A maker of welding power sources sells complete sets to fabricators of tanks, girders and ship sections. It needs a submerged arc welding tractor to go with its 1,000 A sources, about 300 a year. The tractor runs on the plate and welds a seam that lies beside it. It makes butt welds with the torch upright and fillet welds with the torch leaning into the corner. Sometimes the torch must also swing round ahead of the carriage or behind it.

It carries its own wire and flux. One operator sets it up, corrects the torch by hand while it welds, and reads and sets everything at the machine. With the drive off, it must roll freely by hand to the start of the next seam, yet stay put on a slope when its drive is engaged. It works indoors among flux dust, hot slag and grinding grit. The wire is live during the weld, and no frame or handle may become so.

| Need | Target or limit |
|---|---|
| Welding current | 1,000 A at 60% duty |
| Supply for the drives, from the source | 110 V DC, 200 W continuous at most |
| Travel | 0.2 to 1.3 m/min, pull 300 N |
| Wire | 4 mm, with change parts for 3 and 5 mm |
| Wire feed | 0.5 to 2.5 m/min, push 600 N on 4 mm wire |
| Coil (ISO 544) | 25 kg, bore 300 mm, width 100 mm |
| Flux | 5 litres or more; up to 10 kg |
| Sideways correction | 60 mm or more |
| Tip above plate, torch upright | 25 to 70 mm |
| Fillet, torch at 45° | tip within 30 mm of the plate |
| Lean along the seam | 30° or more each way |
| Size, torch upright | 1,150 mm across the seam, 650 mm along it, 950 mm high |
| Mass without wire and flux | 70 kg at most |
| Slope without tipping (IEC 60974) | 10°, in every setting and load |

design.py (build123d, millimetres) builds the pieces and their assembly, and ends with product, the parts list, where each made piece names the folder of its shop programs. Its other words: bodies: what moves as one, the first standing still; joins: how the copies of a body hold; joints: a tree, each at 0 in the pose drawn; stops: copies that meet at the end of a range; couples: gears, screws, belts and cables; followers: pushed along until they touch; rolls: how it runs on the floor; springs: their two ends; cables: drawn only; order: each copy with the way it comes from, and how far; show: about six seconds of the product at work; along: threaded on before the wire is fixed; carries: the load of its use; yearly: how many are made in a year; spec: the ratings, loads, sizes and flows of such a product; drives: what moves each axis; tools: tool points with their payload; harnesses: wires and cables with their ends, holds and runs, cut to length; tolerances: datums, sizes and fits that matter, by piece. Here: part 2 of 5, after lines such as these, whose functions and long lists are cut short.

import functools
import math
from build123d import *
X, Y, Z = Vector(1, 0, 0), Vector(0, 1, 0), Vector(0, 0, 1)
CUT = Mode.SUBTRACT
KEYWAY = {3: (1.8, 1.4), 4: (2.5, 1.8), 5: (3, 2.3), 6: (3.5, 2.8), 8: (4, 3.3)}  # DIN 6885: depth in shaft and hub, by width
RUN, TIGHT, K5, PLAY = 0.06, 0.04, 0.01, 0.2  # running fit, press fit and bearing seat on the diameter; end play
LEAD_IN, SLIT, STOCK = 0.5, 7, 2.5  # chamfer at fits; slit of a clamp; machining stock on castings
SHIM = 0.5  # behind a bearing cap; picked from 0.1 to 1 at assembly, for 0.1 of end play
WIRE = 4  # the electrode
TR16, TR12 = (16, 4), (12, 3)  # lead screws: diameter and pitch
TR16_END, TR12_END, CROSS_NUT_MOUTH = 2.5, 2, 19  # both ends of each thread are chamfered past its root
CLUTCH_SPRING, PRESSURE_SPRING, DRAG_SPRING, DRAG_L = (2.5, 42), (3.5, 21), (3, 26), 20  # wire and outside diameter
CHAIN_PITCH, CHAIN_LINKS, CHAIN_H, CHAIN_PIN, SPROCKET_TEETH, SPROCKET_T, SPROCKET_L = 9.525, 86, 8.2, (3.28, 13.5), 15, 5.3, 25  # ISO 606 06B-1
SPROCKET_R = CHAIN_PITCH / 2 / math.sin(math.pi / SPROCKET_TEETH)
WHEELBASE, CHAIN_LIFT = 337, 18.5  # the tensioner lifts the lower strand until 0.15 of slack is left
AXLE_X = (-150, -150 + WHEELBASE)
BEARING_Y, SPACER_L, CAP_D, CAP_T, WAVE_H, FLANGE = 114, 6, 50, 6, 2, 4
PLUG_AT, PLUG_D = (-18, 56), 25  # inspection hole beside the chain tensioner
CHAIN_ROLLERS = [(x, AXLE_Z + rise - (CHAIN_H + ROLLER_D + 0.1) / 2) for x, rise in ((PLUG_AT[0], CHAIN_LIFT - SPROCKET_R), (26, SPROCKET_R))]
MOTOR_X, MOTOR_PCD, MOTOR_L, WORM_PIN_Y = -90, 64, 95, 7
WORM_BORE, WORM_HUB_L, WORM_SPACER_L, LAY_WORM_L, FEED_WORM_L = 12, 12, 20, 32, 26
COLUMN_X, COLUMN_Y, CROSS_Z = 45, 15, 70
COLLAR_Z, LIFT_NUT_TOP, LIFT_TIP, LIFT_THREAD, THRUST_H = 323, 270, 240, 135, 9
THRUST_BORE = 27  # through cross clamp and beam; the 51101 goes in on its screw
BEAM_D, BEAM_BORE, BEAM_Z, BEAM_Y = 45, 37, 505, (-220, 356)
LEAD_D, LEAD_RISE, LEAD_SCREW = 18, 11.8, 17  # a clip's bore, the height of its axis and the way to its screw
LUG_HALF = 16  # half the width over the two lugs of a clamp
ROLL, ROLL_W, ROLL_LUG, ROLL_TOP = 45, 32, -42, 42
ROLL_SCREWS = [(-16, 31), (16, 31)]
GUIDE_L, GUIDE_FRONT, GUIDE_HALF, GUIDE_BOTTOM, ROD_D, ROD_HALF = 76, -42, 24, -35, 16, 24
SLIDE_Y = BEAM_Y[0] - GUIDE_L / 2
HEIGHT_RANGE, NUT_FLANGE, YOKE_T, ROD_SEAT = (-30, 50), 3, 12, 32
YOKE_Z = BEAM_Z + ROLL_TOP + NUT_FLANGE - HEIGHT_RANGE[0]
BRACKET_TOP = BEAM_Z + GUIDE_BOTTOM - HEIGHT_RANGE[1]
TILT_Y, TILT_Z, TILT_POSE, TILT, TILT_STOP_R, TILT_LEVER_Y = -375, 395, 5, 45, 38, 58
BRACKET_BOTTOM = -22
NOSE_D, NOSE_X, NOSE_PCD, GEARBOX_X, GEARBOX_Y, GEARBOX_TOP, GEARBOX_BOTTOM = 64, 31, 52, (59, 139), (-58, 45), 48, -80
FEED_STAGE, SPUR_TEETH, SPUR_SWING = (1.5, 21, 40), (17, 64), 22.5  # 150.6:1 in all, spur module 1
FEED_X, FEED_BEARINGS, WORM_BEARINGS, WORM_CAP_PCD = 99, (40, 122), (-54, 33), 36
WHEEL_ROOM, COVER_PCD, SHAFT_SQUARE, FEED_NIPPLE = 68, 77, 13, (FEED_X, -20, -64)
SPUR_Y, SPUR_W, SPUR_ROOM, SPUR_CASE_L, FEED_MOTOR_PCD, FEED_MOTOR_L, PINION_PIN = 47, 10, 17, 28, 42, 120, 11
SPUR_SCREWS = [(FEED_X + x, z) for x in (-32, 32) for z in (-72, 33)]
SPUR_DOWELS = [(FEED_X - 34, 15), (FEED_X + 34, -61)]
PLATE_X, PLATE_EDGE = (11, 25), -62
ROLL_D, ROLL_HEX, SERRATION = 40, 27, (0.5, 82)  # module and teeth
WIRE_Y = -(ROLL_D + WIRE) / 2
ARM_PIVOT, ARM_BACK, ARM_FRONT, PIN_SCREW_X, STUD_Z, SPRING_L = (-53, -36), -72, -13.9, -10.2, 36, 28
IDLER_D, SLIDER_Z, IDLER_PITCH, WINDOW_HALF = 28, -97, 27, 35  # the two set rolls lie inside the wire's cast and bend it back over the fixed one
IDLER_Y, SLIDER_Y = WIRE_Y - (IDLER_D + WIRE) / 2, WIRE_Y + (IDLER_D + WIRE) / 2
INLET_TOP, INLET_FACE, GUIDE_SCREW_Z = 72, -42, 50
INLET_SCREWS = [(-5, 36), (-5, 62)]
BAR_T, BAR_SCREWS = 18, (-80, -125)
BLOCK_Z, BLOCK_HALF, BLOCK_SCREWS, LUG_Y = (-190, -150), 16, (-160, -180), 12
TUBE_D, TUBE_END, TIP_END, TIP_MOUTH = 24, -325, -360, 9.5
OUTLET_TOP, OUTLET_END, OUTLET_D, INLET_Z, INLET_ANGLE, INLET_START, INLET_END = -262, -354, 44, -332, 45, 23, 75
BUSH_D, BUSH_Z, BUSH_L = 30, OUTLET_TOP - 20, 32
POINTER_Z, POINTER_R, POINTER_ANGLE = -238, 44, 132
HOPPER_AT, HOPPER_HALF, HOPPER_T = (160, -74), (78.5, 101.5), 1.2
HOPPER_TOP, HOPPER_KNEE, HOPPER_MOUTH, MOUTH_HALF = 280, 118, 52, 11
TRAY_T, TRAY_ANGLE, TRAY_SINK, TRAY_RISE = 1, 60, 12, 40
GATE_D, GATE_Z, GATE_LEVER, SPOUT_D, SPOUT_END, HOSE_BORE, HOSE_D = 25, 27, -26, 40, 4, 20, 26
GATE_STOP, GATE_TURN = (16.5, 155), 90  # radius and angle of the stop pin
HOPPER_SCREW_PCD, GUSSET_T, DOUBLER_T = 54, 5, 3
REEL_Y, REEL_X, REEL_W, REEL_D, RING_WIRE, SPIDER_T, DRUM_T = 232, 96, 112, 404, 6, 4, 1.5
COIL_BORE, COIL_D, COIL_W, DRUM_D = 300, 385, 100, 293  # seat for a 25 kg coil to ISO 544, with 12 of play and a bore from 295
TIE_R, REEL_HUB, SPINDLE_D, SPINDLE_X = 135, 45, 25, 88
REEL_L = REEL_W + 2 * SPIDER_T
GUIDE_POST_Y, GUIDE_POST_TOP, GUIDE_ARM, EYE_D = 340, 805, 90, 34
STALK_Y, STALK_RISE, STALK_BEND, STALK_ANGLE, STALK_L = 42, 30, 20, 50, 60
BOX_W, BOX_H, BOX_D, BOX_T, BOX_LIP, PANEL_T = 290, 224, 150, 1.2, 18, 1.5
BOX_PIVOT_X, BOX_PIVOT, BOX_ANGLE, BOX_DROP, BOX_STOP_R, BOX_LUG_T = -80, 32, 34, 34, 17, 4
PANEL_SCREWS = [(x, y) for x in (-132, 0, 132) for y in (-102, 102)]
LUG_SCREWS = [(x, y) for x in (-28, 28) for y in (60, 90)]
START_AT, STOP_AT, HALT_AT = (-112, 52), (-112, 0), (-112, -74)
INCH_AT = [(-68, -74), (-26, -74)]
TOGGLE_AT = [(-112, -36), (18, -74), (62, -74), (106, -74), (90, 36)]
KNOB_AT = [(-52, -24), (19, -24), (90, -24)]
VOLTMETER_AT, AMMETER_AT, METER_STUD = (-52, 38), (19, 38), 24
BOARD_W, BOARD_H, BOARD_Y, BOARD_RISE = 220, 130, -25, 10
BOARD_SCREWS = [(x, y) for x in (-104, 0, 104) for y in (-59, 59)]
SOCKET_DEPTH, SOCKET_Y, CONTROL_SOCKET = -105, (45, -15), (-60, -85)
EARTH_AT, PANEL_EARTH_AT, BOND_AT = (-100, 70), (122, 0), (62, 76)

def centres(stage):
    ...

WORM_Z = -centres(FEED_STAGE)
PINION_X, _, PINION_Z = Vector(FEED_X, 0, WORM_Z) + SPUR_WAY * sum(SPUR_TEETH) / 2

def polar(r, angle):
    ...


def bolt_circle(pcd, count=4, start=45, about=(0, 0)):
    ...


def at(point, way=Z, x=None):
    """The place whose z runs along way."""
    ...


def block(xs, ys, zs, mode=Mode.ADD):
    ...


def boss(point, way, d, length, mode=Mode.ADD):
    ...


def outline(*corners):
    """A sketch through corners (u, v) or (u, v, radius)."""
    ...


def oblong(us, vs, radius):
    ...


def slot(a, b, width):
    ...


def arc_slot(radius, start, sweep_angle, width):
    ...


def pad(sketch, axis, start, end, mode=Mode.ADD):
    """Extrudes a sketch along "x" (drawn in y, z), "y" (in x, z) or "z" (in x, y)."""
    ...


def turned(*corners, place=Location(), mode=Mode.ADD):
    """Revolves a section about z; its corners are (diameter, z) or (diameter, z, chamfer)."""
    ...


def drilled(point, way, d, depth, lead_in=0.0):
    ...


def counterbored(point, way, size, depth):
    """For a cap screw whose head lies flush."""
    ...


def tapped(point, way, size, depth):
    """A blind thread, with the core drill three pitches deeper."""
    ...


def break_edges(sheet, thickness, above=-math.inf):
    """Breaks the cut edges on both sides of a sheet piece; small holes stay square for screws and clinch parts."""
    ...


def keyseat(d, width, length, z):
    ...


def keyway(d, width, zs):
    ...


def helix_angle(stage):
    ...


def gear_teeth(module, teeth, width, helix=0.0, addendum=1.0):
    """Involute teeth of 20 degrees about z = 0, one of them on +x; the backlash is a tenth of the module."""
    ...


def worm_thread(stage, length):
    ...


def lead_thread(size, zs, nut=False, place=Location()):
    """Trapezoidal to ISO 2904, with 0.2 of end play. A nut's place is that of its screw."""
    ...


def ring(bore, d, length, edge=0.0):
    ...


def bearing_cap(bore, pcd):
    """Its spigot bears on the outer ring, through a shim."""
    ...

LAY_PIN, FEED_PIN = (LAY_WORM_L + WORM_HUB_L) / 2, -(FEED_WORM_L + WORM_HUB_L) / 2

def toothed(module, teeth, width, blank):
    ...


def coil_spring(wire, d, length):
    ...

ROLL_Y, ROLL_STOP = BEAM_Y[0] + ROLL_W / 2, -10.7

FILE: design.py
def make_beam():
    """Along z, which is the product's Y; +x is up."""
    with BuildPart() as beam:
        turned((BEAM_BORE, BEAM_Y[0] + PLAY), (BEAM_D - RUN, BEAM_Y[0] + PLAY, 1), (BEAM_D - RUN, BEAM_Y[1], 1), (BEAM_BORE, BEAM_Y[1], LEAD_IN))
        for z, d in ((COLUMN_Y, THRUST_BORE), (REEL_Y, 8.4), (GUIDE_POST_Y, 12.5)):
            drilled((BEAM_D / 2, 0, z), -X, d, BEAM_D)
        for side in (-1, 1):
            block((side * 21, side * 25), (-15, 15), (GUIDE_POST_Y - 11, GUIDE_POST_Y + 11), CUT)
        block((-25, 25), (-25, ROLL_STOP), (ROLL_Y - 3.2, ROLL_Y + 3.2), CUT)  # the roll clamp's stop screw runs here
    return beam.part


# Head roll and height slide

ROLL_HALF = 32


def make_roll_clamp():
    with BuildPart() as clamp:
        half = [(LUG_HALF, ROLL_LUG - 11, 3), (LUG_HALF, -29, 8), (ROLL_HALF, -15, 24), (ROLL_HALF, ROLL_TOP, 14)]
        pad(outline(*half, *((-u, v, r) for u, v, r in reversed(half))), "y", 0, ROLL_W)
        drilled((0, ROLL_W, 0), -Y, BEAM_D, ROLL_W, LEAD_IN)
        block((-SLIT / 2, SLIT / 2), (0, ROLL_W), (-60, 0), CUT)
        for x, z in ROLL_SCREWS:
            counterbored((x, ROLL_W, z), -Y, 8, ROLL_W)
        drilled((-LUG_HALF, ROLL_W / 2, ROLL_LUG), X, 9, LUG_HALF)
        drilled((0, ROLL_W / 2, ROLL_LUG), X, 8, LUG_HALF)
        drilled((-ROLL_HALF, ROLL_W / 2, 0), X, 6, 12)
    return clamp.part


def make_guide_block():
    with BuildPart() as guide:
        pad(outline((-GUIDE_HALF, GUIDE_L / 2, 1), (-GUIDE_HALF, GUIDE_FRONT, 19), (GUIDE_HALF, GUIDE_FRONT, 19), (GUIDE_HALF, GUIDE_L / 2, 1)), "z", GUIDE_BOTTOM, ROLL_TOP)
        for y in (-ROD_HALF, 0, ROD_HALF):
            drilled((0, y, ROLL_TOP), -Z, 18, 80, LEAD_IN)
        for x, z in ROLL_SCREWS:
            tapped((x, GUIDE_L / 2, z), -Y, 8, 18)
        drilled((0, GUIDE_FRONT, 4), Y, 6, 14)
    return guide.part


def make_height_nut(blank=False):
    with BuildPart() as nut:
        turned((9, -15, TR12_END), (18 + TIGHT, -15, LEAD_IN), (18 + TIGHT, 0), (26, 0), (26, NUT_FLANGE, LEAD_IN), (9, NUT_FLANGE, TR12_END))
        if not blank:
            screw = YOKE_Z - BEAM_Z - ROLL_TOP
            lead_thread(TR12, (-15 - screw, NUT_FLANGE - screw), True, Pos(0, 0, screw))
    return nut.part


HEIGHT_THREAD, HEIGHT_WHEEL_Z = (HEIGHT_RANGE[0] - HEIGHT_RANGE[1] - 25, -6), YOKE_T + 0.7


def make_height_screw(blank=False):
    tip, end = HEIGHT_THREAD
    with BuildPart() as screw:
        turned((0, tip), (12, tip, TR12_END), (12, end - TR12_END), (8.2, end), (8.2, 0.5), (18, 0.5), (18, 4), (10 - RUN, 4), (10 - RUN, HEIGHT_WHEEL_Z + 16, LEAD_IN), (0, HEIGHT_WHEEL_Z + 16))
        if not blank:
            lead_thread(TR12, HEIGHT_THREAD)
            drilled((6, 0, HEIGHT_WHEEL_Z + 6), -X, 3, 12)
    return screw.part


ROD_Z = BRACKET_TOP - ROD_SEAT


def make_slide_rod():
    length = YOKE_Z + 4 - ROD_Z
    with BuildPart() as rod:
        turned((0, 0), (ROD_D - 0.03, 0, 1), (ROD_D - 0.03, length, 1), (0, length))
        tapped((0, 0, 0), Z, 8, 16)
        tapped((0, 0, length), -Z, 8, 16)
    return rod.part


def make_slide_yoke():
    with BuildPart() as yoke:
        pad(oblong((-14, 14), (-ROD_HALF - 14, STALK_Y + 10), 10), "z", 0, YOKE_T)
        for y in (-ROD_HALF, ROD_HALF):
            drilled((0, y, 0), Z, ROD_D, 4, LEAD_IN)
            drilled((0, y, 0), Z, 9, YOKE_T)
        drilled((0, 0, 0), Z, 19, 4)
        Hole(5)
        drilled((0, STALK_Y, 0), Z, 8, YOKE_T)
    return yoke.part


BRACKET_HALF = (GEARBOX_X[0] - NOSE_X) / 2 - PLAY


def make_head_bracket():
    top, middle = BRACKET_TOP - TILT_Z, SLIDE_Y - TILT_Y
    with BuildPart() as bracket:
        boss((-BRACKET_HALF, 0, 0), X, 90, 2 * BRACKET_HALF)
        pad(oblong((0, middle + ROD_HALF + 14), (BRACKET_BOTTOM, top), 4), "x", -BRACKET_HALF, BRACKET_HALF)
        fillet([e for e in bracket.edges().filter_by(Axis.X) if 30 < e.center().Y < 44], 9)
        drilled((BRACKET_HALF, 0, 0), -X, NOSE_D, 30, LEAD_IN)
        jaw = TILT_LEVER_Y + 11
        pad(outline((20, 3), (jaw + SLIT, 3, SLIT + 1), (jaw + SLIT, 40), (jaw, 40), (jaw, 3 + SLIT, 1), (20, 3 + SLIT)), "x", -15, 15, CUT)
        pad(arc_slot(TILT_STOP_R, 270.75 - TILT, 2 * TILT - 1.5, 7), "x", BRACKET_HALF - 5, 15, CUT)
        drilled((0, TILT_LEVER_Y, top), -Z, 8, top - 5)
        drilled((0, TILT_LEVER_Y, 5), -Z, 9, 30)
        for y in (middle - ROD_HALF, middle + ROD_HALF):
            drilled((0, y, top), -Z, ROD_D, ROD_SEAT, LEAD_IN)
            counterbored((0, y, BRACKET_BOTTOM), Z, 8, 20)
    return bracket.part


# Feed gearbox

def make_feed_gearbox():
    (front, back), (near, far) = GEARBOX_X, GEARBOX_Y
    with BuildPart() as gearbox:
        pad(outline((near, GEARBOX_TOP, 8), (near, -64, 2), (0, -64, 20), (20, GEARBOX_BOTTOM, 12), (far, GEARBOX_BOTTOM), (far, GEARBOX_TOP, 6)), "x", front, back)
        turned((0, NOSE_X), (NOSE_D - RUN, NOSE_X), (NOSE_D - RUN, front), (0, front), place=at((0, 0, 0), X))
        drilled((back, 0, 0), -X, WHEEL_ROOM, back - FEED_X + 28, LEAD_IN)
        drilled((back, 0, 0), -X, 40, back - FEED_BEARINGS[0])
        drilled((NOSE_X, 0, 0), X, 30, 10, LEAD_IN)
        drilled((FEED_X, near, WORM_Z), Y, 28, WORM_BEARINGS[1] + 8 - near, LEAD_IN)
        drilled((FEED_X, near, WORM_Z), Y, 21, far - near)
        drilled((front, 0, -TILT_STOP_R), X, 6, 8)
        drilled(FEED_NIPPLE, Z, 6, 12)
        for y, z in bolt_circle(NOSE_PCD):
            tapped((NOSE_X, y, z), X, 6, 13)
        for y, z in bolt_circle(COVER_PCD):
            tapped((back, y, z), -X, 5, 12)
        for x, z in bolt_circle(WORM_CAP_PCD, about=(FEED_X, WORM_Z)):
            tapped((x, near, z), Y, 4, 10)
        for x, z in SPUR_SCREWS:
            tapped((x, far, z), -Y, 5, 9)
        for x, z in SPUR_DOWELS:
            drilled((x, far, z), -Y, 4, 6)
    return gearbox.part


COVER_FACE = GEARBOX_X[1] + 6


def make_gearbox_cover():
    spigot = FEED_BEARINGS[1] - GEARBOX_X[1]
    with BuildPart() as cover:
        turned((0, spigot + 14), (30, spigot + 14), (30, spigot + 12.1 + SHIM), (40, spigot + 12.1 + SHIM), (40, spigot, LEAD_IN), (WHEEL_ROOM - 0.03, spigot, LEAD_IN), (WHEEL_ROOM - 0.03, 0), (90, 0), (90, 6, LEAD_IN), (0, 6))
        for x, y in bolt_circle(COVER_PCD):
            drilled((x, y, 6), -Z, 5.5, 6, 2.9)
        for x, y in bolt_circle(HOPPER_SCREW_PCD, 3, 90):
            tapped((x, y, 6), -Z, 6, 14)
    return cover.part


def make_worm_cap():
    return bearing_cap(28, WORM_CAP_PCD)


def make_feed_worm_shaft():
    (start, _), collar, clip, d = WORM_BEARINGS, -FEED_WORM_L / 2 - WORM_HUB_L, SPUR_Y + SPUR_W + 1, WORM_BORE + K5
    with BuildPart() as shaft:
        turned((0, start), (d, start, LEAD_IN), (d, start + 8), (16, start + 8), (16, collar), (d, collar), (d, SPUR_Y), (10, SPUR_Y),
               (10, clip), (9.6, clip), (9.6, clip + 1.1), (10, clip + 1.1), (10, clip + 3, LEAD_IN), (0, clip + 3))
        drilled((7, 0, FEED_PIN), -X, 4, 14)
        keyseat(10, 3, 10, SPUR_Y + 5.5)
    return shaft.part


def make_spur_gear(blank=False):
    with BuildPart() as gear:
        toothed(1, SPUR_TEETH[1], SPUR_W + 1, blank)
        drilled((0, 0, -5.5), Z, 10, 11, LEAD_IN)
        keyway(10, 3, (-6, 6))
    return gear.part


def make_motor_pinion(blank=False):
    with BuildPart() as pinion:
        toothed(1, SPUR_TEETH[0], SPUR_W + 2, blank)
        boss((0, 0, 0), Z, 14, 16)
        drilled((0, 0, 16), -Z, 8, 30, LEAD_IN)
        drilled((7, 0, PINION_PIN), -X, 3, 14)
    return pinion.part


def make_spur_case():
    """Bedded in flange sealant on the gearbox, which closes its room all round."""
    far = GEARBOX_Y[1]
    with BuildPart() as case:
        pad(outline((GEARBOX_X[0] + 0.5, GEARBOX_BOTTOM, 7), (GEARBOX_X[1], GEARBOX_BOTTOM, 7), (151, -18, 40), (151, 41, 16), (GEARBOX_X[0] + 0.5, 41, 7)), "y", far, far + SPUR_CASE_L)
        drilled((FEED_X, far, WORM_Z), Y, 70, SPUR_ROOM)
        pad(Pos(PINION_X, PINION_Z) * oblong((-21, 21), (-21, 21), 6), "y", far, far + SPUR_ROOM, CUT)
        drilled((PINION_X, far + SPUR_CASE_L, PINION_Z), -Y, 25, SPUR_CASE_L, LEAD_IN)
        for x, z in bolt_circle(FEED_MOTOR_PCD, about=(PINION_X, PINION_Z)):
            counterbored((x, far + SPUR_ROOM, z), Y, 5, 20)
        for x, z in SPUR_SCREWS:
            counterbored((x, far + SPUR_CASE_L, z), -Y, 5, SPUR_CASE_L)
        for x, z in SPUR_DOWELS:
            drilled((x, far, z), Y, 4.1, 8)
    return case.part


def square(across):
    return oblong(*[(-across / 2, across / 2)] * 2, 2.5)


def make_feed_shaft(blank=False):
    front, back = FEED_BEARINGS
    with BuildPart() as shaft:
        turned((0, -7), (16.5, -7, LEAD_IN), (16.5, 14), (17 + K5, 15), (17 + K5, front + 12), (22, front + 12), (22, FEED_X - 8), (17 + K5, FEED_X - 8), (17 + K5, back + 12, LEAD_IN), (0, back + 12))
        tapped((0, 0, -7), Z, 6, 14)
        if not blank:
            pad(square(2 * SHAFT_SQUARE) - square(SHAFT_SQUARE - RUN), "z", -7, 14, CUT)
            keyseat(17, 5, 16, FEED_X + 5)
    return shaft.part


# Feed rolls, straightener and torch

def hexagon(across, *radius):
    return outline(*((*polar(across / math.sqrt(3), 60 * k), *radius) for k in range(6)))


def make_roll_hub():
    """Insulates the live roll from its shaft."""
    with BuildPart() as hub:
        pad(hexagon(ROLL_HEX - 0.15, 2), "z", -7.5, 8)
        boss((0, 0, 8), Z, 32, 6)
        pad(square(SHAFT_SQUARE), "z", -8, 14, CUT)
    return hub.part


def grooved_rim(d, half):
    """A 90 degree vee in which the wire lies on the diameter d."""
    bottom = d + WIRE * (1 - math.sqrt(2))
    mouth = (d + 2 - bottom) / 2
    return (d + 2, -half, LEAD_IN), (d + 2, -mouth), (bottom + 1, -0.5), (bottom + 1, 0.5), (d + 2, mouth), (d + 2, half, LEAD_IN)


def make_feed_roll(blank=False):
    """The vee runs through fine teeth, whose ends bite the wire."""
    half = 8.1 if blank else 8
    with BuildPart() as roll:
        toothed(*SERRATION, 2 * half, blank)
        for side in (-1, 1):  # the teeth are chamfered to their roots at both faces
            turned((ROLL_D - 2.5, side * 9), (ROLL_D + 3.5, side * 9), (ROLL_D + 3.5, side * 6), mode=CUT)
        vee = grooved_rim(ROLL_D, half)[1:-1]
        turned(*vee, *((d + 2, z + math.copysign(1, z)) for d, z in (vee[-1], vee[0])), mode=CUT)
        pad(hexagon(ROLL_HEX), "z", -half, half, CUT)
    return roll.part


def make_roll_cap():
    return ring(6.6, 38, 7, LEAD_IN)


def make_pressure_roll():
    with BuildPart() as roll:
        turned((30 - K5, -6, LEAD_IN), *grooved_rim(ROLL_D, 6), (26, 6), (26, 4.5), (30 - K5, 4.5))
    return roll.part


def make_head_insulator():
    with BuildPart() as plate:
        turned((20, 0), (76, 0), (76, NOSE_X - PLATE_X[1]), (20, NOSE_X - PLATE_X[1]))
        with Locations(bolt_circle(NOSE_PCD)):
            Hole(3.3)
    return plate.part


def make_bolt_sleeve():  # a cup that shuts an earthed screw off from the live feed plate
    with BuildPart() as sleeve:
        turned((6.4, -3.2), (8.8, -3.2), (8.8, 0), (15, 0), (15, SLEEVE_SEAT - 0.5), (12.5, SLEEVE_SEAT - 0.5), (12.5, 2.5), (6.4, 2.5))
    return sleeve.part


PLATE_SIDE, PLATE_BOTTOM, SLEEVE_SEAT = 32, -142, 10.5


def make_feed_plate():
    front, back = PLATE_X
    with BuildPart() as plate:
        pad(outline((PLATE_EDGE, PLATE_BOTTOM, 4), (PLATE_SIDE, PLATE_BOTTOM, 30), (PLATE_SIDE, 30, 14), (6, INLET_TOP, 6), (INLET_FACE, INLET_TOP, 6), (PLATE_EDGE, 20, 20)), "x", front, back)
        drilled((front, 0, 0), X, 33, 20)
        for y, z in bolt_circle(NOSE_PCD):
            drilled((front, y, z), X, 9, 20)
            drilled((front, y, z), X, 15.5, SLEEVE_SEAT)
        for y, z in (ARM_PIVOT, (IDLER_Y, SLIDER_Z)):
            drilled((front, y, z), X, 8, 20)
        for y, z in INLET_SCREWS:
            drilled((front, y, z), X, 6, 20)
        pad(oblong((SLIDER_Y - 15, SLIDER_Y + 15), (SLIDER_Z - WINDOW_HALF, SLIDER_Z + WINDOW_HALF), 3.5), "x", front, back, CUT)
        drilled((sum(PLATE_X) / 2, PLATE_SIDE, SLIDER_Z), -Y, 6, PLATE_SIDE - SLIDER_Y)
        for z in BAR_SCREWS:
            tapped((sum(PLATE_X) / 2, PLATE_EDGE, z), Y, 8, 12)
    return plate.part


def make_straightener_slider():
    front, back = PLATE_X
    tenon, flange = WINDOW_HALF - 0.05, WINDOW_HALF + 4
    with BuildPart() as slider:
        pad(oblong((-12, 12), (-tenon, tenon), 4), "x", front - 0.1, back + 0.1)
        pad(oblong((-12, 12), (-flange, flange), 4), "x", back + 0.1, back + 4)
        for side in (-1, 1):
            drilled((front - 0.1, 0, side * IDLER_PITCH), X, 8, 20)
    return slider.part


def make_idler_stub():
    with BuildPart() as stub:
        turned((8.2, 0), (22, 0), (22, 2.5), (13, 2.5), (13, 4), (8.2, 4))
    return stub.part


def make_inlet_block():
    with BuildPart() as inlet:
        pad(oblong((INLET_FACE, 5), (26, INLET_TOP), 4), "x", ARM_FRONT, PLATE_X[0])
        drilled((0, WIRE_Y, INLET_TOP), -Z, 10, 50, LEAD_IN)
        tapped((0, INLET_FACE, STUD_Z), Y, 8, 9)
        drilled((ARM_FRONT, WIRE_Y, GUIDE_SCREW_Z), X, 5, -ARM_FRONT)
        for y, z in INLET_SCREWS:
            counterbored((ARM_FRONT, y, z), X, 6, 30)
    return inlet.part


def make_wire_guide():
    with BuildPart() as guide:
        turned((6.5, -46), (9.9, -46, LEAD_IN), (9.9, 0), (15, 0), (15, 6, 1), (6.5, 6, 2))
    return guide.part


def make_pressure_arm():
    y, z = ARM_PIVOT
    with BuildPart() as arm:
        pad(outline((ARM_BACK, z - 11, 12), (y + 11, z - 11, 10), (y + 11, -22, 12), (2 * WIRE_Y + 11, -8, 12), (2 * WIRE_Y + 11, 8, 12), (-52, 24, 12), (-52, STUD_Z + 14, 5), (ARM_BACK, STUD_Z + 14, 2)), "x", ARM_FRONT, PLATE_X[0] - 0.1)
        pad(oblong((-6.5, 6.5), (-24, 24), 3.5), "y", -80, -20, CUT)
        drilled((ARM_FRONT, y, z), X, 10, 30, LEAD_IN)
        drilled((ARM_FRONT, 2 * WIRE_Y, 0), X, 10, 30, LEAD_IN)
        drilled((0, ARM_BACK, STUD_Z), Y, 11, 25)
        drilled((PIN_SCREW_X, 2 * WIRE_Y + 11, 0), -Y, 4, 8)  # holds the roll's pin
    return arm.part


def make_pressure_spring():
    return coil_spring(*PRESSURE_SPRING, SPRING_L)


def make_torch_bar():
    with BuildPart() as bar:
        pad(outline((-2, -212, 8), (28, -212, 8), (28, -104, 9), (56, -98, 6), (56, -60, 4), (-2, -60, 4)), "y", PLATE_EDGE - BAR_T, PLATE_EDGE)
        for x, z in (*((sum(PLATE_X) / 2, z) for z in BAR_SCREWS), *((8, z) for z in BLOCK_SCREWS)):
            counterbored((x, PLATE_EDGE - BAR_T, z), Y, 8, BAR_T)
    return bar.part


def make_terminal_block():
    low, high = BLOCK_Z
    with BuildPart() as terminal:
        pad(outline((-BLOCK_HALF, PLATE_EDGE, 2), (BLOCK_HALF, PLATE_EDGE, 2), (BLOCK_HALF, LUG_Y + 17, 3), (-BLOCK_HALF, LUG_Y + 17, 3)), "z", low, high)
        tapped((0, WIRE_Y, low), Z, 16, 22)
        drilled((0, WIRE_Y, high), -Z, 6.5, 20, 3)
        drilled((-BLOCK_HALF, LUG_Y, sum(BLOCK_Z) / 2), X, 12, 2 * BLOCK_HALF)  # for cable lugs with 13 mm holes
        for z in BLOCK_SCREWS:
            tapped((8, PLATE_EDGE, z), Y, 8, 13)
    return terminal.part


def make_contact_tube():
    end, neck = TUBE_END - BLOCK_Z[0], BUSH_Z - BLOCK_Z[0]
    with BuildPart() as tube:
        turned((8, end), (19, end, LEAD_IN), (19, neck - 4), (TUBE_D - RUN, neck), (TUBE_D - RUN, 0), (13, 0), (13, 4), (16, 4), (16, 19, 1.5), (8, 19))
        tapped((0, 0, end), Z, 12, 15)
        for side in (-1, 1):
            block((side * 11, side * 13), (-8, 8), (-22, -8), CUT)  # spanner flats
    return tube.part


def make_contact_tip():  # a wearing part of hard-drawn copper; its mouth is wider than the tube's bore
    end = TIP_END - TUBE_END
    with BuildPart() as tip:
        turned((WIRE + 0.3, end), (10, end), (18, end + 18), (18, 0), (9.4, 0), (9.4, 3), (12, 3), (12, 12, 1), (TIP_MOUTH, 12), (WIRE + 0.3, 7.5))
        for side in (-1, 1):
            block((side * 8, side * 10), (-8, 8), (-13, -3), CUT)  # spanner flats
    return tip.part


INLET_WAY = Vector(math.sin(math.radians(INLET_ANGLE)), 0, math.cos(math.radians(INLET_ANGLE)))


def make_outlet_bush():  # insulates the flux outlet and its screw from the contact tube
    return ring(TUBE_D - RUN - 0.08, BUSH_D - 0.1, BUSH_L, LEAD_IN)


def make_flux_outlet():
    top, end = OUTLET_TOP - INLET_Z, OUTLET_END - INLET_Z
    with BuildPart() as outlet:
        turned((OUTLET_D - 6, end, LEAD_IN), (OUTLET_D, end, 1), (OUTLET_D, top, 3), (BUSH_D, top, LEAD_IN), (BUSH_D, top - 18), (OUTLET_D - 6, top - 18))
        drilled(INLET_WAY * 10, INLET_WAY, HOSE_BORE + 0.2, 40)
        drilled((-OUTLET_D / 2, 0, top - 10), X, 6, 12)
    return outlet.part


def make_flux_inlet():
    """Along z, from the torch's axis; its mitred end lies inside the outlet's wall."""
    with BuildPart() as inlet:
        turned((HOSE_BORE - 2, 0), (HOSE_BORE, 0), (HOSE_BORE, INLET_END), (HOSE_BORE - 2, INLET_END))
        split(bisect_by=Plane((0, 0, INLET_START), z_dir=(1, 0, 1)))
    return inlet.part


def make_pointer_clamp():
    with BuildPart() as clamp:
        pad(outline((-25, -19, 14), (14, -19, 14), (POINTER_R + 11, -7, 2), (POINTER_R + 11, 7, 2), (14, 19, 14), (-25, 19, 14)), "z", -6, 6)
        drilled((0, 0, 6), -Z, TUBE_D, 12, LEAD_IN)
        drilled((POINTER_R, 0, 6), -Z, 5.5, 12)
        drilled((-25, 0, 0), X, 6, 16)
        drilled((POINTER_R + 11, 0, 0), -X, 4, 10)
    return clamp.part


def make_pointer():
    with BuildPart() as pointer:
        turned((0, -132), (1, -132), (5, -120), (5, 18), (0, 18))
    return pointer.part


# Hopper

def hopper_wall(reach, half, lap):
    """One wall, its inside reach from the middle; half is half the width inside the next walls, which it overlaps by lap."""
    t, slope = HOPPER_T, math.atan2(reach - MOUTH_HALF, HOPPER_KNEE - HOPPER_MOUTH)
    down = Vector(-math.sin(slope), 0, -math.cos(slope))
    length = math.hypot(reach - MOUTH_HALF, HOPPER_KNEE - HOPPER_MOUTH)
    with BuildPart() as wall:
        pad(outline((reach, HOPPER_TOP), (reach, HOPPER_KNEE, t), (MOUTH_HALF, HOPPER_MOUTH), (MOUTH_HALF + t * math.cos(slope), HOPPER_MOUTH - t * math.sin(slope)),
                    (reach + t, HOPPER_KNEE - t * math.tan(slope / 2), 2 * t), (reach + t, HOPPER_TOP)), "y", -half - lap, half + lap)
        taper = Plane((reach, 0, HOPPER_KNEE), down, down.cross(Y))
        for side in (-1, 1):
            edge = half - PLAY - 2 * (half - MOUTH_HALF) / length
            extrude(taper * outline((2, side * edge), (length, side * (MOUTH_HALF - PLAY)), (length + 1, side * (MOUTH_HALF - PLAY)), (length + 1, side * (half + 5)), (2, side * (half + 5))), amount=t + 0.1, both=True, mode=CUT)
    return wall.part


def make_hopper_side(blank=False):
    with BuildPart() as side:
        add(hopper_wall(*HOPPER_HALF, HOPPER_T))
        drilled((HOPPER_HALF[0], 10 - HOPPER_HALF[1], HOPPER_TOP - 10), X, 5, HOPPER_T)  # it hangs by this for painting
        if not blank:
            break_edges(side, HOPPER_T, above=HOPPER_MOUTH + 1)  # the mouth stays square for its weld to the spout
    return side.part


def make_hopper_end(blank=False):
    with BuildPart() as end:
        add(hopper_wall(*HOPPER_HALF[::-1], 0))
        for side in (-1, 1):
            block((HOPPER_HALF[1] - 5, 110), (side * (HOPPER_HALF[0] - 2.5), side * 90), (HOPPER_KNEE - 8, HOPPER_KNEE + 2), CUT)  # corner relief
        if not blank:
            break_edges(end, HOPPER_T, above=HOPPER_MOUTH + 1)
    return end.part


def make_filling_tray(blank=False):
    """Its slotted floor is the sieve; the flared sides rest on the hopper's rim."""
    t, a = TRAY_T, math.radians(TRAY_ANGLE)
    length, set_back = (TRAY_SINK + TRAY_RISE) / math.sin(a), 2 * t * math.tan(a / 2)
    heels = [half - TRAY_SINK / math.tan(a) for half in HOPPER_HALF]
    with BuildPart() as tray:
        block(*((set_back - heel, heel - set_back) for heel in heels), (0, t))
        for k in range(4):
            heel, half = heels[k % 2], heels[1 - k % 2] - set_back - 0.5
            turn, hinge = Rot(0, 0, 90 * k), Axis((heel - set_back, 0, 2 * t), -Y)
            add(turn * Solid.revolve((Plane.YZ.offset(heel - set_back) * outline((-half, 0), (half, 0), (half, t), (-half, t))).face(), TRAY_ANGLE, hinge))
            side = Plane((heel, 0, 0), (math.cos(a), 0, math.sin(a)), (-math.sin(a), 0, math.cos(a)))
            wide = half + length * math.cos(a)
            extrude(turn * (side * outline((set_back, -half), (length, -wide), (length, wide), (set_back, half))), amount=t)
        with BuildSketch():
            with GridLocations(40, 12, 3, 14):
                SlotOverall(32, 4)
        extrude(amount=t, mode=CUT)
        if not blank:
            break_edges(tray, t)
    return tray.part


TAPER = Vector(0, MOUTH_HALF - HOPPER_HALF[1], HOPPER_MOUTH - HOPPER_KNEE)


def make_hopper_doubler():  # spreads the bracket's load to both corner seams
    edge = [(u, HOPPER_HALF[0] - 3 - (HOPPER_HALF[0] - MOUTH_HALF) * u / TAPER.length, 3) for u in (6, 95)]
    with BuildPart() as doubler:
        pad(outline(*edge, *((u, -v, r) for u, v, r in reversed(edge))), "z", 0, DOUBLER_T)
    return doubler.part


def make_hopper_bracket():  # welded under the doubler
    slope = (HOPPER_KNEE - HOPPER_MOUTH) / (HOPPER_HALF[1] - MOUTH_HALF)
    seam = [(y, HOPPER_MOUTH + (y - HOPPER_AT[1] - MOUTH_HALF) * slope - (HOPPER_T + DOUBLER_T) * math.hypot(1, slope)) for y in (24, -44)]
    with BuildPart() as bracket:
        pad(outline((-36, -26, 10), (36, -26, 10), (36, 40, 30), *seam), "z", 0, GUSSET_T)
        with Locations(bolt_circle(HOPPER_SCREW_PCD, 3, 90)):
            Hole(3.4)
    return bracket.part


def make_flux_spout():
    top, end = HOPPER_MOUTH - 1 - GATE_Z, SPOUT_END - GATE_Z
    with BuildPart() as spout:
        turned((17, end - 22), (HOSE_BORE, end - 22, LEAD_IN), (HOSE_BORE, end), (SPOUT_D, end, 2), (SPOUT_D, top, 4), (17, top))
        drilled((0, -SPOUT_D / 2, 0), Y, GATE_D, SPOUT_D)
        for side in (-1, 1):
            block((-20, 20), (side * 15, side * 21), (-19, 19), CUT)
        z, x = polar(*GATE_STOP)
        drilled((x, -15, z), Y, 4, 7)
    return spout.part


def make_flux_gate():
    """A plug cock: open at one stop, shut at the other.."""
    radius, angle = GATE_STOP
    with BuildPart() as gate:
        turned((0, -32), (24, -32, 1), (24, -20), (36, -20, LEAD_IN), (36, -15), (GATE_D - 0.1, -15), (GATE_D - 0.1, 16), (23.9, 16), (23.9, 17.3), (GATE_D - 0.1, 17.3), (GATE_D - 0.1, 20, LEAD_IN), (0, 20))
        drilled((-16, 0, 0), X, 17, 32)
        drilled((-16, 0, GATE_LEVER), X, 6, 32)
        pad(arc_slot(radius, angle - GATE_TURN + 1.7, GATE_TURN - 3.4, 5), "z", -20, -15, CUT)
    return gate.part


# Reel, wire guides and the box's arm

def make_rear_bracket():
    pivot, seat = BOX_PIVOT_X - COLUMN_X, SPINDLE_X - COLUMN_X
    with BuildPart() as bracket:
        pad(outline((pivot - 22, 0), (pivot - 22, -18, 5), (-45, -22, 20), (-24, -36, 14), (seat, -36, 14), (seat, 31, 12), (-32, 31, 18), (-32, 0, 9)), "y", -18, 18)
        drilled((0, -18, 0), Y, BEAM_D, 36, LEAD_IN)
        drilled((seat, 0, 0), -X, 16, 24)
        drilled((0, 0, 31), -Z, 8.4, 31)
        drilled((0, 0, 0), -Z, 8, 40)
        drilled((pivot, 0, 0), -Z, 10, 25)
        drilled((pivot + BOX_STOP_R, 0, 0), -Z, 6, 8)
    return bracket.part


DRAG_X = REEL_X + REEL_L + FLANGE


def make_reel_spindle():
    collar, end = REEL_X - FLANGE - SPINDLE_X, DRAG_X - 1 - SPINDLE_X
    with BuildPart() as spindle:
        turned((0, -20), (16, -20, 1.5), (16, -4), (13, -4), (13, 0), (36, 0), (36, collar), (SPINDLE_D - 0.15, collar), (SPINDLE_D - 0.15, end, 1), (16, end), (16, end + 18), (9.4, end + 18),
               (9.4, end + 22), (12, end + 22), (12, end + 44, 1), (0, end + 44))
        block((6.5, 9), (-8, 8), (end, end + 18), CUT)  # keeps the drag washer from turning
        for side in (-1, 1):
            block((side * 16, side * 19), (-10, 10), (0, collar), CUT)
    return spindle.part


def make_drag_washer():
    with BuildPart() as washer:
        turned((16.4, 0), (40, 0), (40, 3), (16.4, 3))
        block((6.7, 10), (-6, 6), (0, 3))
    return washer.part


def make_drag_sleeve():  # centres the spring and limits the reel's end float
    return ring(16.5, 19.5, DRAG_L - 0.5)


def make_drag_spring():
    return coil_spring(*DRAG_SPRING, DRAG_L)


def make_reel_bush():  # insulates the live reel
    bore = SPINDLE_D + PLAY  # room for the press fit and for warmth
    with BuildPart() as bush:
        turned((bore, -FLANGE, LEAD_IN), (44, -FLANGE), (44, 0), (33 + 0.08, 0), (33 + 0.08, 22, LEAD_IN), (bore, 22))
    return bush.part


def make_reel_hub():
    return ring(33, REEL_HUB, REEL_L, LEAD_IN)


def make_reel_spider(blank=False):
    tip = REEL_D / 2 + 3
    with BuildPart() as spider:
        arm = [Vector(tip, -12), Vector(tip, 12), Vector(20, 20)]
        pad(outline(*((p.X, p.Y, r) for k in range(4) for p, r in zip((q.rotate(Axis.Z, 90 * k) for q in arm), (3, 3, 30)))), "z", 0, SPIDER_T)
        Hole(REEL_HUB / 2 + 0.2)
        with Locations(bolt_circle(2 * TIE_R, 4, 0)):
            Hole(4.3)
        if not blank:
            break_edges(spider, SPIDER_T)
    return spider.part


def make_reel_ring():
    with BuildPart() as hoop:
        Torus(REEL_D / 2, RING_WIRE / 2)
    return hoop.part


def make_reel_drum(blank=False):
    with BuildPart() as drum:
        add(ring(DRUM_D - 2 * DRUM_T, DRUM_D, REEL_W - 1))
        block((-0.5, 0), (0, DRUM_D), (0, REEL_W), CUT)  # root gap of the seam
        if not blank:
            break_edges(drum, DRUM_T)
    return drum.part


def make_reel_pillar():
    with BuildPart() as pillar:
        turned((0, -SPIDER_T), (8.4, -SPIDER_T), (8.4, 0), (12, 0), (12, REEL_W), (6.2, REEL_W), (6.2, REEL_W + 2.5), (8, REEL_W + 2.5), (8, REEL_W + 17, 1), (0, REEL_W + 17))
    return pillar.part


GUIDE_ARM_Z = GUIDE_POST_TOP - 10


def make_guide_post():
    top = GUIDE_POST_TOP - BEAM_Z
    with BuildPart() as post:
        turned((0, -38), (12, -38, 1), (12, 21), (18, 21), (18, top, 1), (0, top))
        drilled((9, 0, GUIDE_ARM_Z - BEAM_Z), -X, 8, 18)
    return post.part


def make_guide_eye():
    with BuildPart() as eye:
        turned((16, -7, LEAD_IN), (EYE_D, -7, 1), (EYE_D, 7, 1), (16, 7))
        drilled((EYE_D / 2, 0, 0), -X, 8, 12)
    return eye.part


def make_eye_bush():  # insulates the live wire, and is changed when worn
    with BuildPart() as bush:
        turned((10, -10, 1.5), (24, -10), (24, -7), (15.9, -7), (15.9, 7.2), (15.2, 7.2), (15.2, 8.3), (15.9, 8.3), (15.9, 12, LEAD_IN), (10, 12, 1.5))
    return bush.part


STALK_WAY = Z.rotate(Axis.X, STALK_ANGLE)
STALK_KNEE = Vector(0, -STALK_BEND, STALK_RISE)
STALK_TIP = STALK_KNEE + Y.rotate(Axis.X, STALK_ANGLE) * STALK_BEND + STALK_WAY * STALK_L


def make_guide_stalk():
    with BuildPart() as stalk:
        boss((0, 0, 0), Z, 8, STALK_RISE)
        revolve(stalk.faces().sort_by(Axis.Z)[-1], Axis(STALK_KNEE, X), STALK_ANGLE)
        extrude(stalk.faces().filter_by(GeomType.PLANE).sort_by(Axis.Z)[-1], amount=STALK_L, dir=STALK_WAY)
    return stalk.part


# Control box

def make_box_shell(blank=False):
    t, top = BOX_T, BOX_H / 2
    with BuildPart() as shell:
        outside = [(top - BOX_LIP, 0), (top, 0, 2 * t), (top, -BOX_D, 2 * t)]
        inside = [(top - t, t - BOX_D, t), (top - t, -t, t), (top - BOX_LIP, -t)]
        mirrored = lambda corners: [(-c[0], *c[1:]) for c in reversed(corners)]
        pad(outline(*outside, *mirrored(outside), *mirrored(inside), *inside), "x", t - BOX_W / 2, BOX_W / 2 - t)
        for x, y in PANEL_SCREWS:
            drilled((x, y, 0), -Z, 5.4, t)
        for (x, y), d in [*((p, 6.6) for p in LUG_SCREWS), *(((x, y + BOARD_Y), 4.2) for x, y in BOARD_SCREWS), (EARTH_AT, 4), (BOND_AT, 4)]:
            drilled((x, y, -BOX_D), Z, d, t)
        drilled((CONTROL_SOCKET[0], -top, CONTROL_SOCKET[1]), Y, 24.3, t)
        if not blank:
            break_edges(shell, t)
    return shell.part


def make_box_end(sockets=(), blank=False):
    t, half, lip = BOX_T, BOX_H / 2 - BOX_LIP - 0.5, 11
    with BuildPart() as end:
        pad(oblong((-BOX_H / 2, BOX_H / 2), (-BOX_D, 0), 2 * t), "z", 0, t)
        block((-half - t, half + t), (-4, 0), (0, t), CUT)
        pad(outline((-4, 0), (0, 0, 2 * t), (0, lip), (-t, lip), (-t, t, t), (-4, t)), "x", -half, half)
        for y in sockets:
            drilled((-y, SOCKET_DEPTH, 0), Z, 20.3, t)
        if not blank:
            break_edges(end, t)
    return end.part


def make_box_socket_end(blank=False):
    return make_box_end(SOCKET_Y, blank)

def make_panel(blank=False):
    studs = [(AMMETER_AT[0] + s, AMMETER_AT[1] + s) for s in (-METER_STUD, METER_STUD)]
    with BuildPart() as panel:
        pad(oblong((6 - BOX_W / 2, BOX_W / 2 - 6), (4 - BOX_H / 2, BOX_H / 2 - 4), 3), "z", 0, PANEL_T)
        for places, d in ((PANEL_SCREWS, 5), ([START_AT, STOP_AT, HALT_AT, *INCH_AT], 22.3), (TOGGLE_AT, 6.3), (KNOB_AT, 8.3), ([VOLTMETER_AT, AMMETER_AT], 44.4), (studs, 3.4), ([PANEL_EARTH_AT], 4)):
            with Locations(places):  # buttons to IEC 60947-5-1, 22 mm
                Hole(d / 2)
        if not blank:
            break_edges(panel, PANEL_T)
    return panel.part


def make_box_doubler():
    """Leads the lug's load into the box's top and bottom."""
    with BuildPart() as doubler:
        pad(oblong((-75, 75), (3 - BOX_H / 2, BOX_H / 2 - 3), 4), "z", 0, DOUBLER_T)
        with Locations(LUG_SCREWS):
            Hole(3.5)
        with Locations([BOND_AT, *((x, y + BOARD_Y) for x, y in BOARD_SCREWS if x == 0)]):
            Hole(7)
    return doubler.part


def make_box_lug():
    """About the box's pivot, with the box at -x.."""
    t, face = BOX_LUG_T, -BOX_PIVOT
    with BuildPart() as lug:
        pad(outline((26, 0), (26, t), (face + t, t, t), (face + t, 68), (face, 68), (face, 0, 2 * t)), "y", -40, 40)
        drilled((0, 0, 0), Z, 10.3, t)
        pad(arc_slot(BOX_STOP_R, 1 - BOX_ANGLE, BOX_ANGLE - 2, 6.6), "z", 0, t, CUT)
        for y, z in LUG_SCREWS:
            drilled((face, y, z - BOX_DROP), X, 6.6, t)
    return lug.part


# Bought parts

def shank(size, length):
    return (0, -length), (size, -length, 0.6)


@functools.cache
def cap_screw(size, length):
    head, key = {4: (7, 3), 5: (8.5, 4), 6: (10, 5), 8: (13, 6)}[size]
    with BuildPart() as screw:
        turned(*shank(size, length), (size, 0), (head, 0), (head, size, size / 10), (0, size))
        pad(hexagon(key), "z", 0.45 * size, size, CUT)
    return screw.part


@functools.cache
def button_screw(size, length):
    head, high, key = {3: (5.7, 1.65, 2), 4: (7.6, 2.2, 2.5), 5: (9.5, 2.75, 3), 6: (10.5, 3.3, 4), 8: (14, 4.4, 5)}[size]
    with BuildPart() as screw:
        turned(*shank(size, length), (size, 0), (head, 0), (head, 0.2 * high), (0.8 * head, 0.65 * high), (0.45 * head, high), (0, high))
        pad(hexagon(key), "z", 0.3 * high, high, CUT)
    return screw.part


@functools.cache
def sunk_screw(size, length):
    with BuildPart() as screw:
        turned(*shank(size, length), (size, -0.62 * size), (2.24 * size, 0), (0, 0))
        pad(hexagon({5: 3, 6: 4, 8: 5}[size]), "z", -0.44 * size, 0, CUT)
    return screw.part


def set_screw(size, length):
    with BuildPart() as screw:
        turned(*shank(size, length), (size, 0), (0, 0))
        pad(hexagon(size / 2), "z", -0.6 * size, 0, CUT)
    return screw.part


def hex_bolt(size, length, across, high):
    with BuildPart() as bolt:
        turned(*shank(size, length), (size, 0), (0, 0))
        pad(hexagon(across), "z", 0, high)
    return bolt.part


@functools.cache
def hex_nut(size, across, high, collar=0.0):
    with BuildPart() as nut:
        pad(hexagon(across), "z", 0, high)
        turned((0, 0), (1.3 * across, 0, min(0.15 * across, 0.4 * high)), (1.3 * across, high, min(0.15 * across, 0.4 * high)), (0, high), mode=Mode.INTERSECT)
        if collar:
            turned((0, high), (0.94 * across, high), (0.8 * across, high + collar), (0, high + collar))
        Hole(size / 2)
    return nut.part


LUG_T, LUG_L, LUG_D = 5, 56, 22


def cable_lug():
    with BuildPart() as lug:
        pad(outline((-15, -16, 12), (26, -16), (26, 16), (-15, 16, 12)), "z", 0, LUG_T)
        boss((22, 0, LUG_D / 2 + 0.5), X, LUG_D, LUG_L - 22)
        Hole(6.5)
    return lug.part


def pin(d, length, start=0):
    with BuildPart() as part:
        turned((0, start), (d, start, 0.3), (d, start + length, 0.3), (0, start + length))
    return part.part


def spring_pin(d, length):
    with BuildPart() as part:
        turned((0.6 * d, -length / 2), (d, -length / 2, 0.3), (d, length / 2, 0.3), (0.6 * d, length / 2))
    return part.part


def parallel_key(width, high, length):
    """Its underside on x = 0."""
    with BuildPart() as key:
        pad(slot((0, (width - length) / 2), (0, (length - width) / 2), width), "x", 0, high)
    return key.part


def keyed(d, width):
    return Pos(d / 2 - KEYWAY[width][0], 0, 0)


def circlip(groove, d, thick):
    with BuildPart() as clip:
        turned((groove, 0), (d, 0), (d, thick), (groove, thick))
        block((0, d), (-1, 1), (0, thick), CUT)
    return clip.part


@functools.cache
def inner_ring(bore, d, width):
    return ring(bore, bore + 0.32 * (d - bore), width)


@functools.cache
def outer_ring(bore, d, width):
    with BuildPart() as part:
        race = bore + 0.32 * (d - bore) + 0.06
        turned((race, 0), (d, 0, 0.3), (d, width, 0.3), (race, width))
    return part.part


def idler_ring():
    with BuildPart() as part:
        turned((14.06, -7), *grooved_rim(IDLER_D, 7), (14.06, 7))
    return part.part


def lip_seal(bore, d):
    with BuildPart() as seal:
        turned((d, 0, 0.5), (d, 7), (bore + 1, 7), (bore + 1, 4), (bore, 2.5), (bore, 1.5), (bore + 3, 1), (bore + 4, 5), (d - 3, 5), (d - 3, 0))
    return seal.part


def thrust_washer(bore):
    with BuildPart() as washer:
        turned((bore, 0), (26, 0, 0.3), (26, 3.2), (bore, 3.2))
        with Locations((0, 0, THRUST_H / 2 + 0.1)):
            Torus(9.5, 2.5, mode=CUT)
    return washer.part


def thrust_balls():
    with BuildPart() as balls:
        turned((13.5, -0.8), (24.5, -0.8), (24.5, 0.8), (13.5, 0.8))
        with PolarLocations(9.5, 11):
            Sphere(2.38)
    return balls.part


@functools.cache
def bearing_wave_washer():
    wave = (WAVE_H - 0.5) / 2
    rims = [Edge.make_spline([(*polar(d / 2, a), wave + polar(wave, 3 * a)[0]) for a in range(0, 360, 10)], periodic=True) for d in (35, 41.6)]
    with BuildPart() as washer:
        extrude(Face.make_surface_from_curves(*rims), amount=0.5, dir=Z)
    return washer.part


def worm(stage, length, bore, hub, pin_d, pin_z):
    half = length / 2
    with BuildPart() as part:
        turned((bore, -half), *((stage[1] + 2 * stage[0], z, stage[0]) for z in (-half, half)), (hub, half), (hub, half + WORM_HUB_L), (bore, half + WORM_HUB_L))
        worm_thread(stage, length)
        drilled((hub, 0, pin_z), -X, pin_d, 2 * hub)
    return part.part


def worm_wheel(stage, width, bore, key, hub, zs):
    module, d, teeth = stage
    with BuildPart() as wheel:
        gear_teeth(module, teeth, width, helix_angle(stage), 1.4)
        Torus(centres(stage), d / 2 - module, rotation=(0, 0, 180 / teeth), mode=CUT)
        boss((0, 0, zs[0]), Z, hub, zs[1] - zs[0])
        drilled((0, 0, zs[0]), Z, bore, zs[1] - zs[0], LEAD_IN)
        keyway(bore, key, zs)
    return wheel.part


@functools.cache
def grease_nipple():
    with BuildPart() as nipple:
        turned(*shank(6, 5.5), (6, 3), (4.9, 4.4), (4.9, 5.8), (6.5, 6.8), (6.5, 7.9), (3.2, 10.5), (2, 10.5), (2, 9.5), (0, 9.5))
        pad(Rot(0, 0, 30) * hexagon(7), "z", 0, 3)
        with Locations((0, 0, 9.6)):
            Sphere(0.9)
        drilled((0, 0, -5.5), Z, 2.5, 8.5)
    return nipple.part


@functools.cache
def roller_stud():
    with BuildPart() as stud:
        turned(*shank(6, 16), (6, 0), (12, 0), (12, 0.55), (8, 0.55), (8, 11.65), (12, 11.65), (12, 12.2), (0, 12.2))
        pad(hexagon(4), "z", 8, 12.2, CUT)
    return stud.part


def shoulder_screw():
    with BuildPart() as screw:
        turned((0, -13), (8, -13, 0.6), (8, 0), (10 - 0.04, 0), (10 - 0.04, 25), (16, 25), (16, 32, 0.7), (0, 32))
        pad(hexagon(5), "z", 28, 32, CUT)
    return screw.part


def sprocket():
    half = SPROCKET_T / 2
    with BuildPart() as part:
        turned((20, -half), (40, -half), (49.7, 1.2 - half), (49.7, half - 1.2), (40, half), (34, half), (34, SPROCKET_L - half), (20, SPROCKET_L - half))
        with BuildSketch(Plane.XY.offset(-half)):
            with PolarLocations(SPROCKET_R, SPROCKET_TEETH):
                Circle(3.22)
                Polygon((-1.25, -2.96), (4, -5.2), (4, 5.2), (-1.25, 2.96), align=None)
        extrude(amount=SPROCKET_T, mode=CUT)
        keyway(20, 6, (-half, SPROCKET_L))
    return part.part


def chain_loop(out):
    """What lies within the chain's pitch line, or within a line so far outside it."""
    r = SPROCKET_R + out
    lifted = outline((0, -r), (CHAIN_ROLLERS[0][0] - AXLE_X[0], CHAIN_LIFT - r), (WHEELBASE, -r), (WHEELBASE / 2, -2 * r))
    return slot((0, 0), (WHEELBASE, 0), 2 * r) - lifted


def roller_chain():
    pitch_line = chain_loop(0).wire()
    with BuildPart() as chain:
        for z in (-5.4, 2.9):  # the link plates as two bands
            pad(chain_loop(CHAIN_H / 2) - chain_loop(-CHAIN_H / 2), "z", z, z + 2.5)
        with Locations([pitch_line @ (k / CHAIN_LINKS) for k in range(CHAIN_LINKS)]):
            Cylinder(6.35 / 2, 5.8)
            Cylinder(CHAIN_PIN[0] / 2, CHAIN_PIN[1])
    return chain.part


def armature(d, shaft, length, pin_z):
    with BuildPart() as rotor:
        turned((0, -shaft), (8, -shaft, 0.5), (8, 14), (d, 14), (d, length - 25), (8, length - 25), (8, length - 5), (0, length - 5))
        drilled((5, 0, pin_z), -X, 3, 10)
    return rotor.part


def motor_room(d, length):
    return (0, length - 4), (8.04, length - 4), (8.04, length - 24.9), (d + 1, length - 24.9), (d + 1, 13.9), (8.04, 13.9), (8.04, -2)


MOTOR_SOCKET = (38, MOTOR_L - 9)


def travel_motor():
    with BuildPart() as motor:
        turned(*motor_room(38, MOTOR_L), (22 - 0.03, -2), (22 - 0.03, 0), (74, 0), (74, 5), (55, 5), (55, MOTOR_L, 3), (0, MOTOR_L))
        with Locations(bolt_circle(MOTOR_PCD)):
            Hole(2.25)
        mouth, z = MOTOR_SOCKET
        block((-9, 9), (25, mouth), (z - 5, z + 5))
        block((-7, 7), (mouth - 9.5, mouth), (z - 2.8, z + 2.8), CUT)  # for a Mini-Fit plug
    return motor.part


FEED_MOTOR_Y = GEARBOX_Y[1] + SPUR_CASE_L
PINION_Y = SPUR_Y + SPUR_W / 2 + 0.5


def feed_motor():
    with BuildPart() as motor:
        turned(*motor_room(48, FEED_MOTOR_L), (25 - 0.03, -2), (25 - 0.03, 0), (70, 0, 1), (70, 12), (68, 12), (68, 92), (70, 92), (70, FEED_MOTOR_L, 4), (26, FEED_MOTOR_L), (24, FEED_MOTOR_L + 4), (0, FEED_MOTOR_L + 4))
        for side in (-1, 1):
            boss((side * 30, 0, 104), X * side, 15, 9)  # brush caps
        for x, y in bolt_circle(FEED_MOTOR_PCD):
            drilled((x, y, 0), Z, 5, 9)
    return motor.part


def star_grip(d, hub, high, lobes=7):
    turned((0, 0), (hub, 0), (hub, high / 2), (d, high / 2 + 2), (d, high - 1, d / 14), (0.5 * d, high), (0, high))
    for u, v in bolt_circle(1.14 * d, lobes, 0):
        drilled((u, v, 0), Z, 0.28 * d, high)


def handwheel(d, hub, high, bore, pin_d):
    with BuildPart() as wheel:
        star_grip(d, hub, high, 8)
        drilled((0, 0, 0), Z, bore, high - 9)
        drilled((hub / 2, 0, 2 * pin_d), -X, pin_d, hub)
    return wheel.part


def star_knob(d, size, stud=0):
    """DIN 6336, with a stud or a threaded bush."""
    hub, high = {32: (12, 21), 40: (14, 26), 50: (18, 34)}[d]
    with BuildPart() as knob:
        star_grip(d, hub, high)
        if stud:
            turned(*shank(size, stud), (size, 0), (0, 0))
        else:
            drilled((0, 0, 0), Z, size, 22)
    return knob.part


@functools.cache
def clamping_lever(stud):
    with BuildPart() as lever:
        turned(*shank(8, stud), (8, 0), (13.5, 0), (13.5, 6), (18, 6), (18, 26, 2), (0, 26))
        loft([Plane.YZ.offset(x) * oblong((-w, w), (z - h, z + h), 2.5) for x, z, w, h in ((4, 18, 6, 5.5), (63, 34, 5, 3.5))])
    return lever.part


def thumb_screw(size, length):
    with BuildPart() as screw:
        turned(*shank(size, length), (size, 0), (2 * size, 0), (2 * size, 1.5 * size), (4 * size, 1.5 * size, 0.5), (4 * size, 2.4 * size, 0.5), (0, 2.4 * size))
    return screw.part


def oiler_knob():
    with BuildPart() as knob:
        with Locations((0, 0, 13)):
            Sphere(17)
        split(bisect_by=Plane.XY)
        turned(*shank(8, 10), (8, 0), (0, 0))
    return knob.part


def hole_plug():
    with BuildPart() as plug:
        turned((0, 0), (PLUG_D - 4, 0), (PLUG_D - 4, -6), (PLUG_D + 0.08, -6, 0.8), (PLUG_D + 0.08, 0), (PLUG_D + 7, 0), (PLUG_D + 7, 4, 1.5), (0, 4))
    return plug.part


def cable_gland():
    with BuildPart() as gland:
        turned((0, -8), (16, -8), (16, 16), (18, 16), (12, 23), (0, 23))
        pad(hexagon(19), "z", 0, 5)
        pad(hexagon(19), "z", 8, 17)
        Hole(3.6)
    return gland.part


CLIP_EYE = (13, -4.5)


def p_clip():
    """Under the face z = 0."""
    with BuildPart() as clip:
        pad(outline((-6, -6, 5), (6, -6, 5), (6, CLIP_EYE[0]), (-6, CLIP_EYE[0])), "z", -2, 0)
        boss((-6, *CLIP_EYE), X, 9, 12)
        drilled((-6, *CLIP_EYE), X, 7, 12)
        Hole(3.2)
    return clip.part


@functools.cache
def lead_clip():
    """The lead runs along y; the band is 15 x 1."""
    r, bend, leg = LEAD_RISE - 0.5, 2, 1.7
    fall = math.degrees(math.asin((LEAD_RISE - leg - bend) / (r + bend)))
    heel, end = polar(r + bend, fall)[0], LEAD_SCREW + 7.5
    with BuildPart() as band:
        with BuildLine(Plane.XZ) as path:
            Line((end, 0.5), (0, 0.5))
            CenterArc((0, LEAD_RISE), r, -90, -270 - fall)
            CenterArc((heel, leg + bend), bend, 180 - fall, 90 + fall)
            Line((heel, leg), (end, leg))
        with BuildSketch(Plane((end, 0, 0.5), Y, -X)):
            Rectangle(15, 1)
        sweep(path=path.line)
        drilled((LEAD_SCREW, 0, 0), Z, 6.4, 3)
        fillet(band.edges().filter_by(Axis.Z).group_by(Axis.X)[-1], 6)
    return band.part


@functools.cache
def lead_clip_liner():
    half = [(8.7, LEAD_RISE - LEAD_D / 2), (8.7, -0.8), (5.5, -0.8), (5.5, -0.05), (7.55, -0.05), (7.55, 1.05)]
    channel = outline(*half, *((-u, v) for u, v in reversed(half)))
    with BuildPart() as liner:
        pad(channel, "x", 0, 7.8)
        revolve(Plane.YZ * channel, Axis((0, 0, LEAD_RISE), Y), 296)
        split(bisect_by=Plane.XY)
    return liner.part
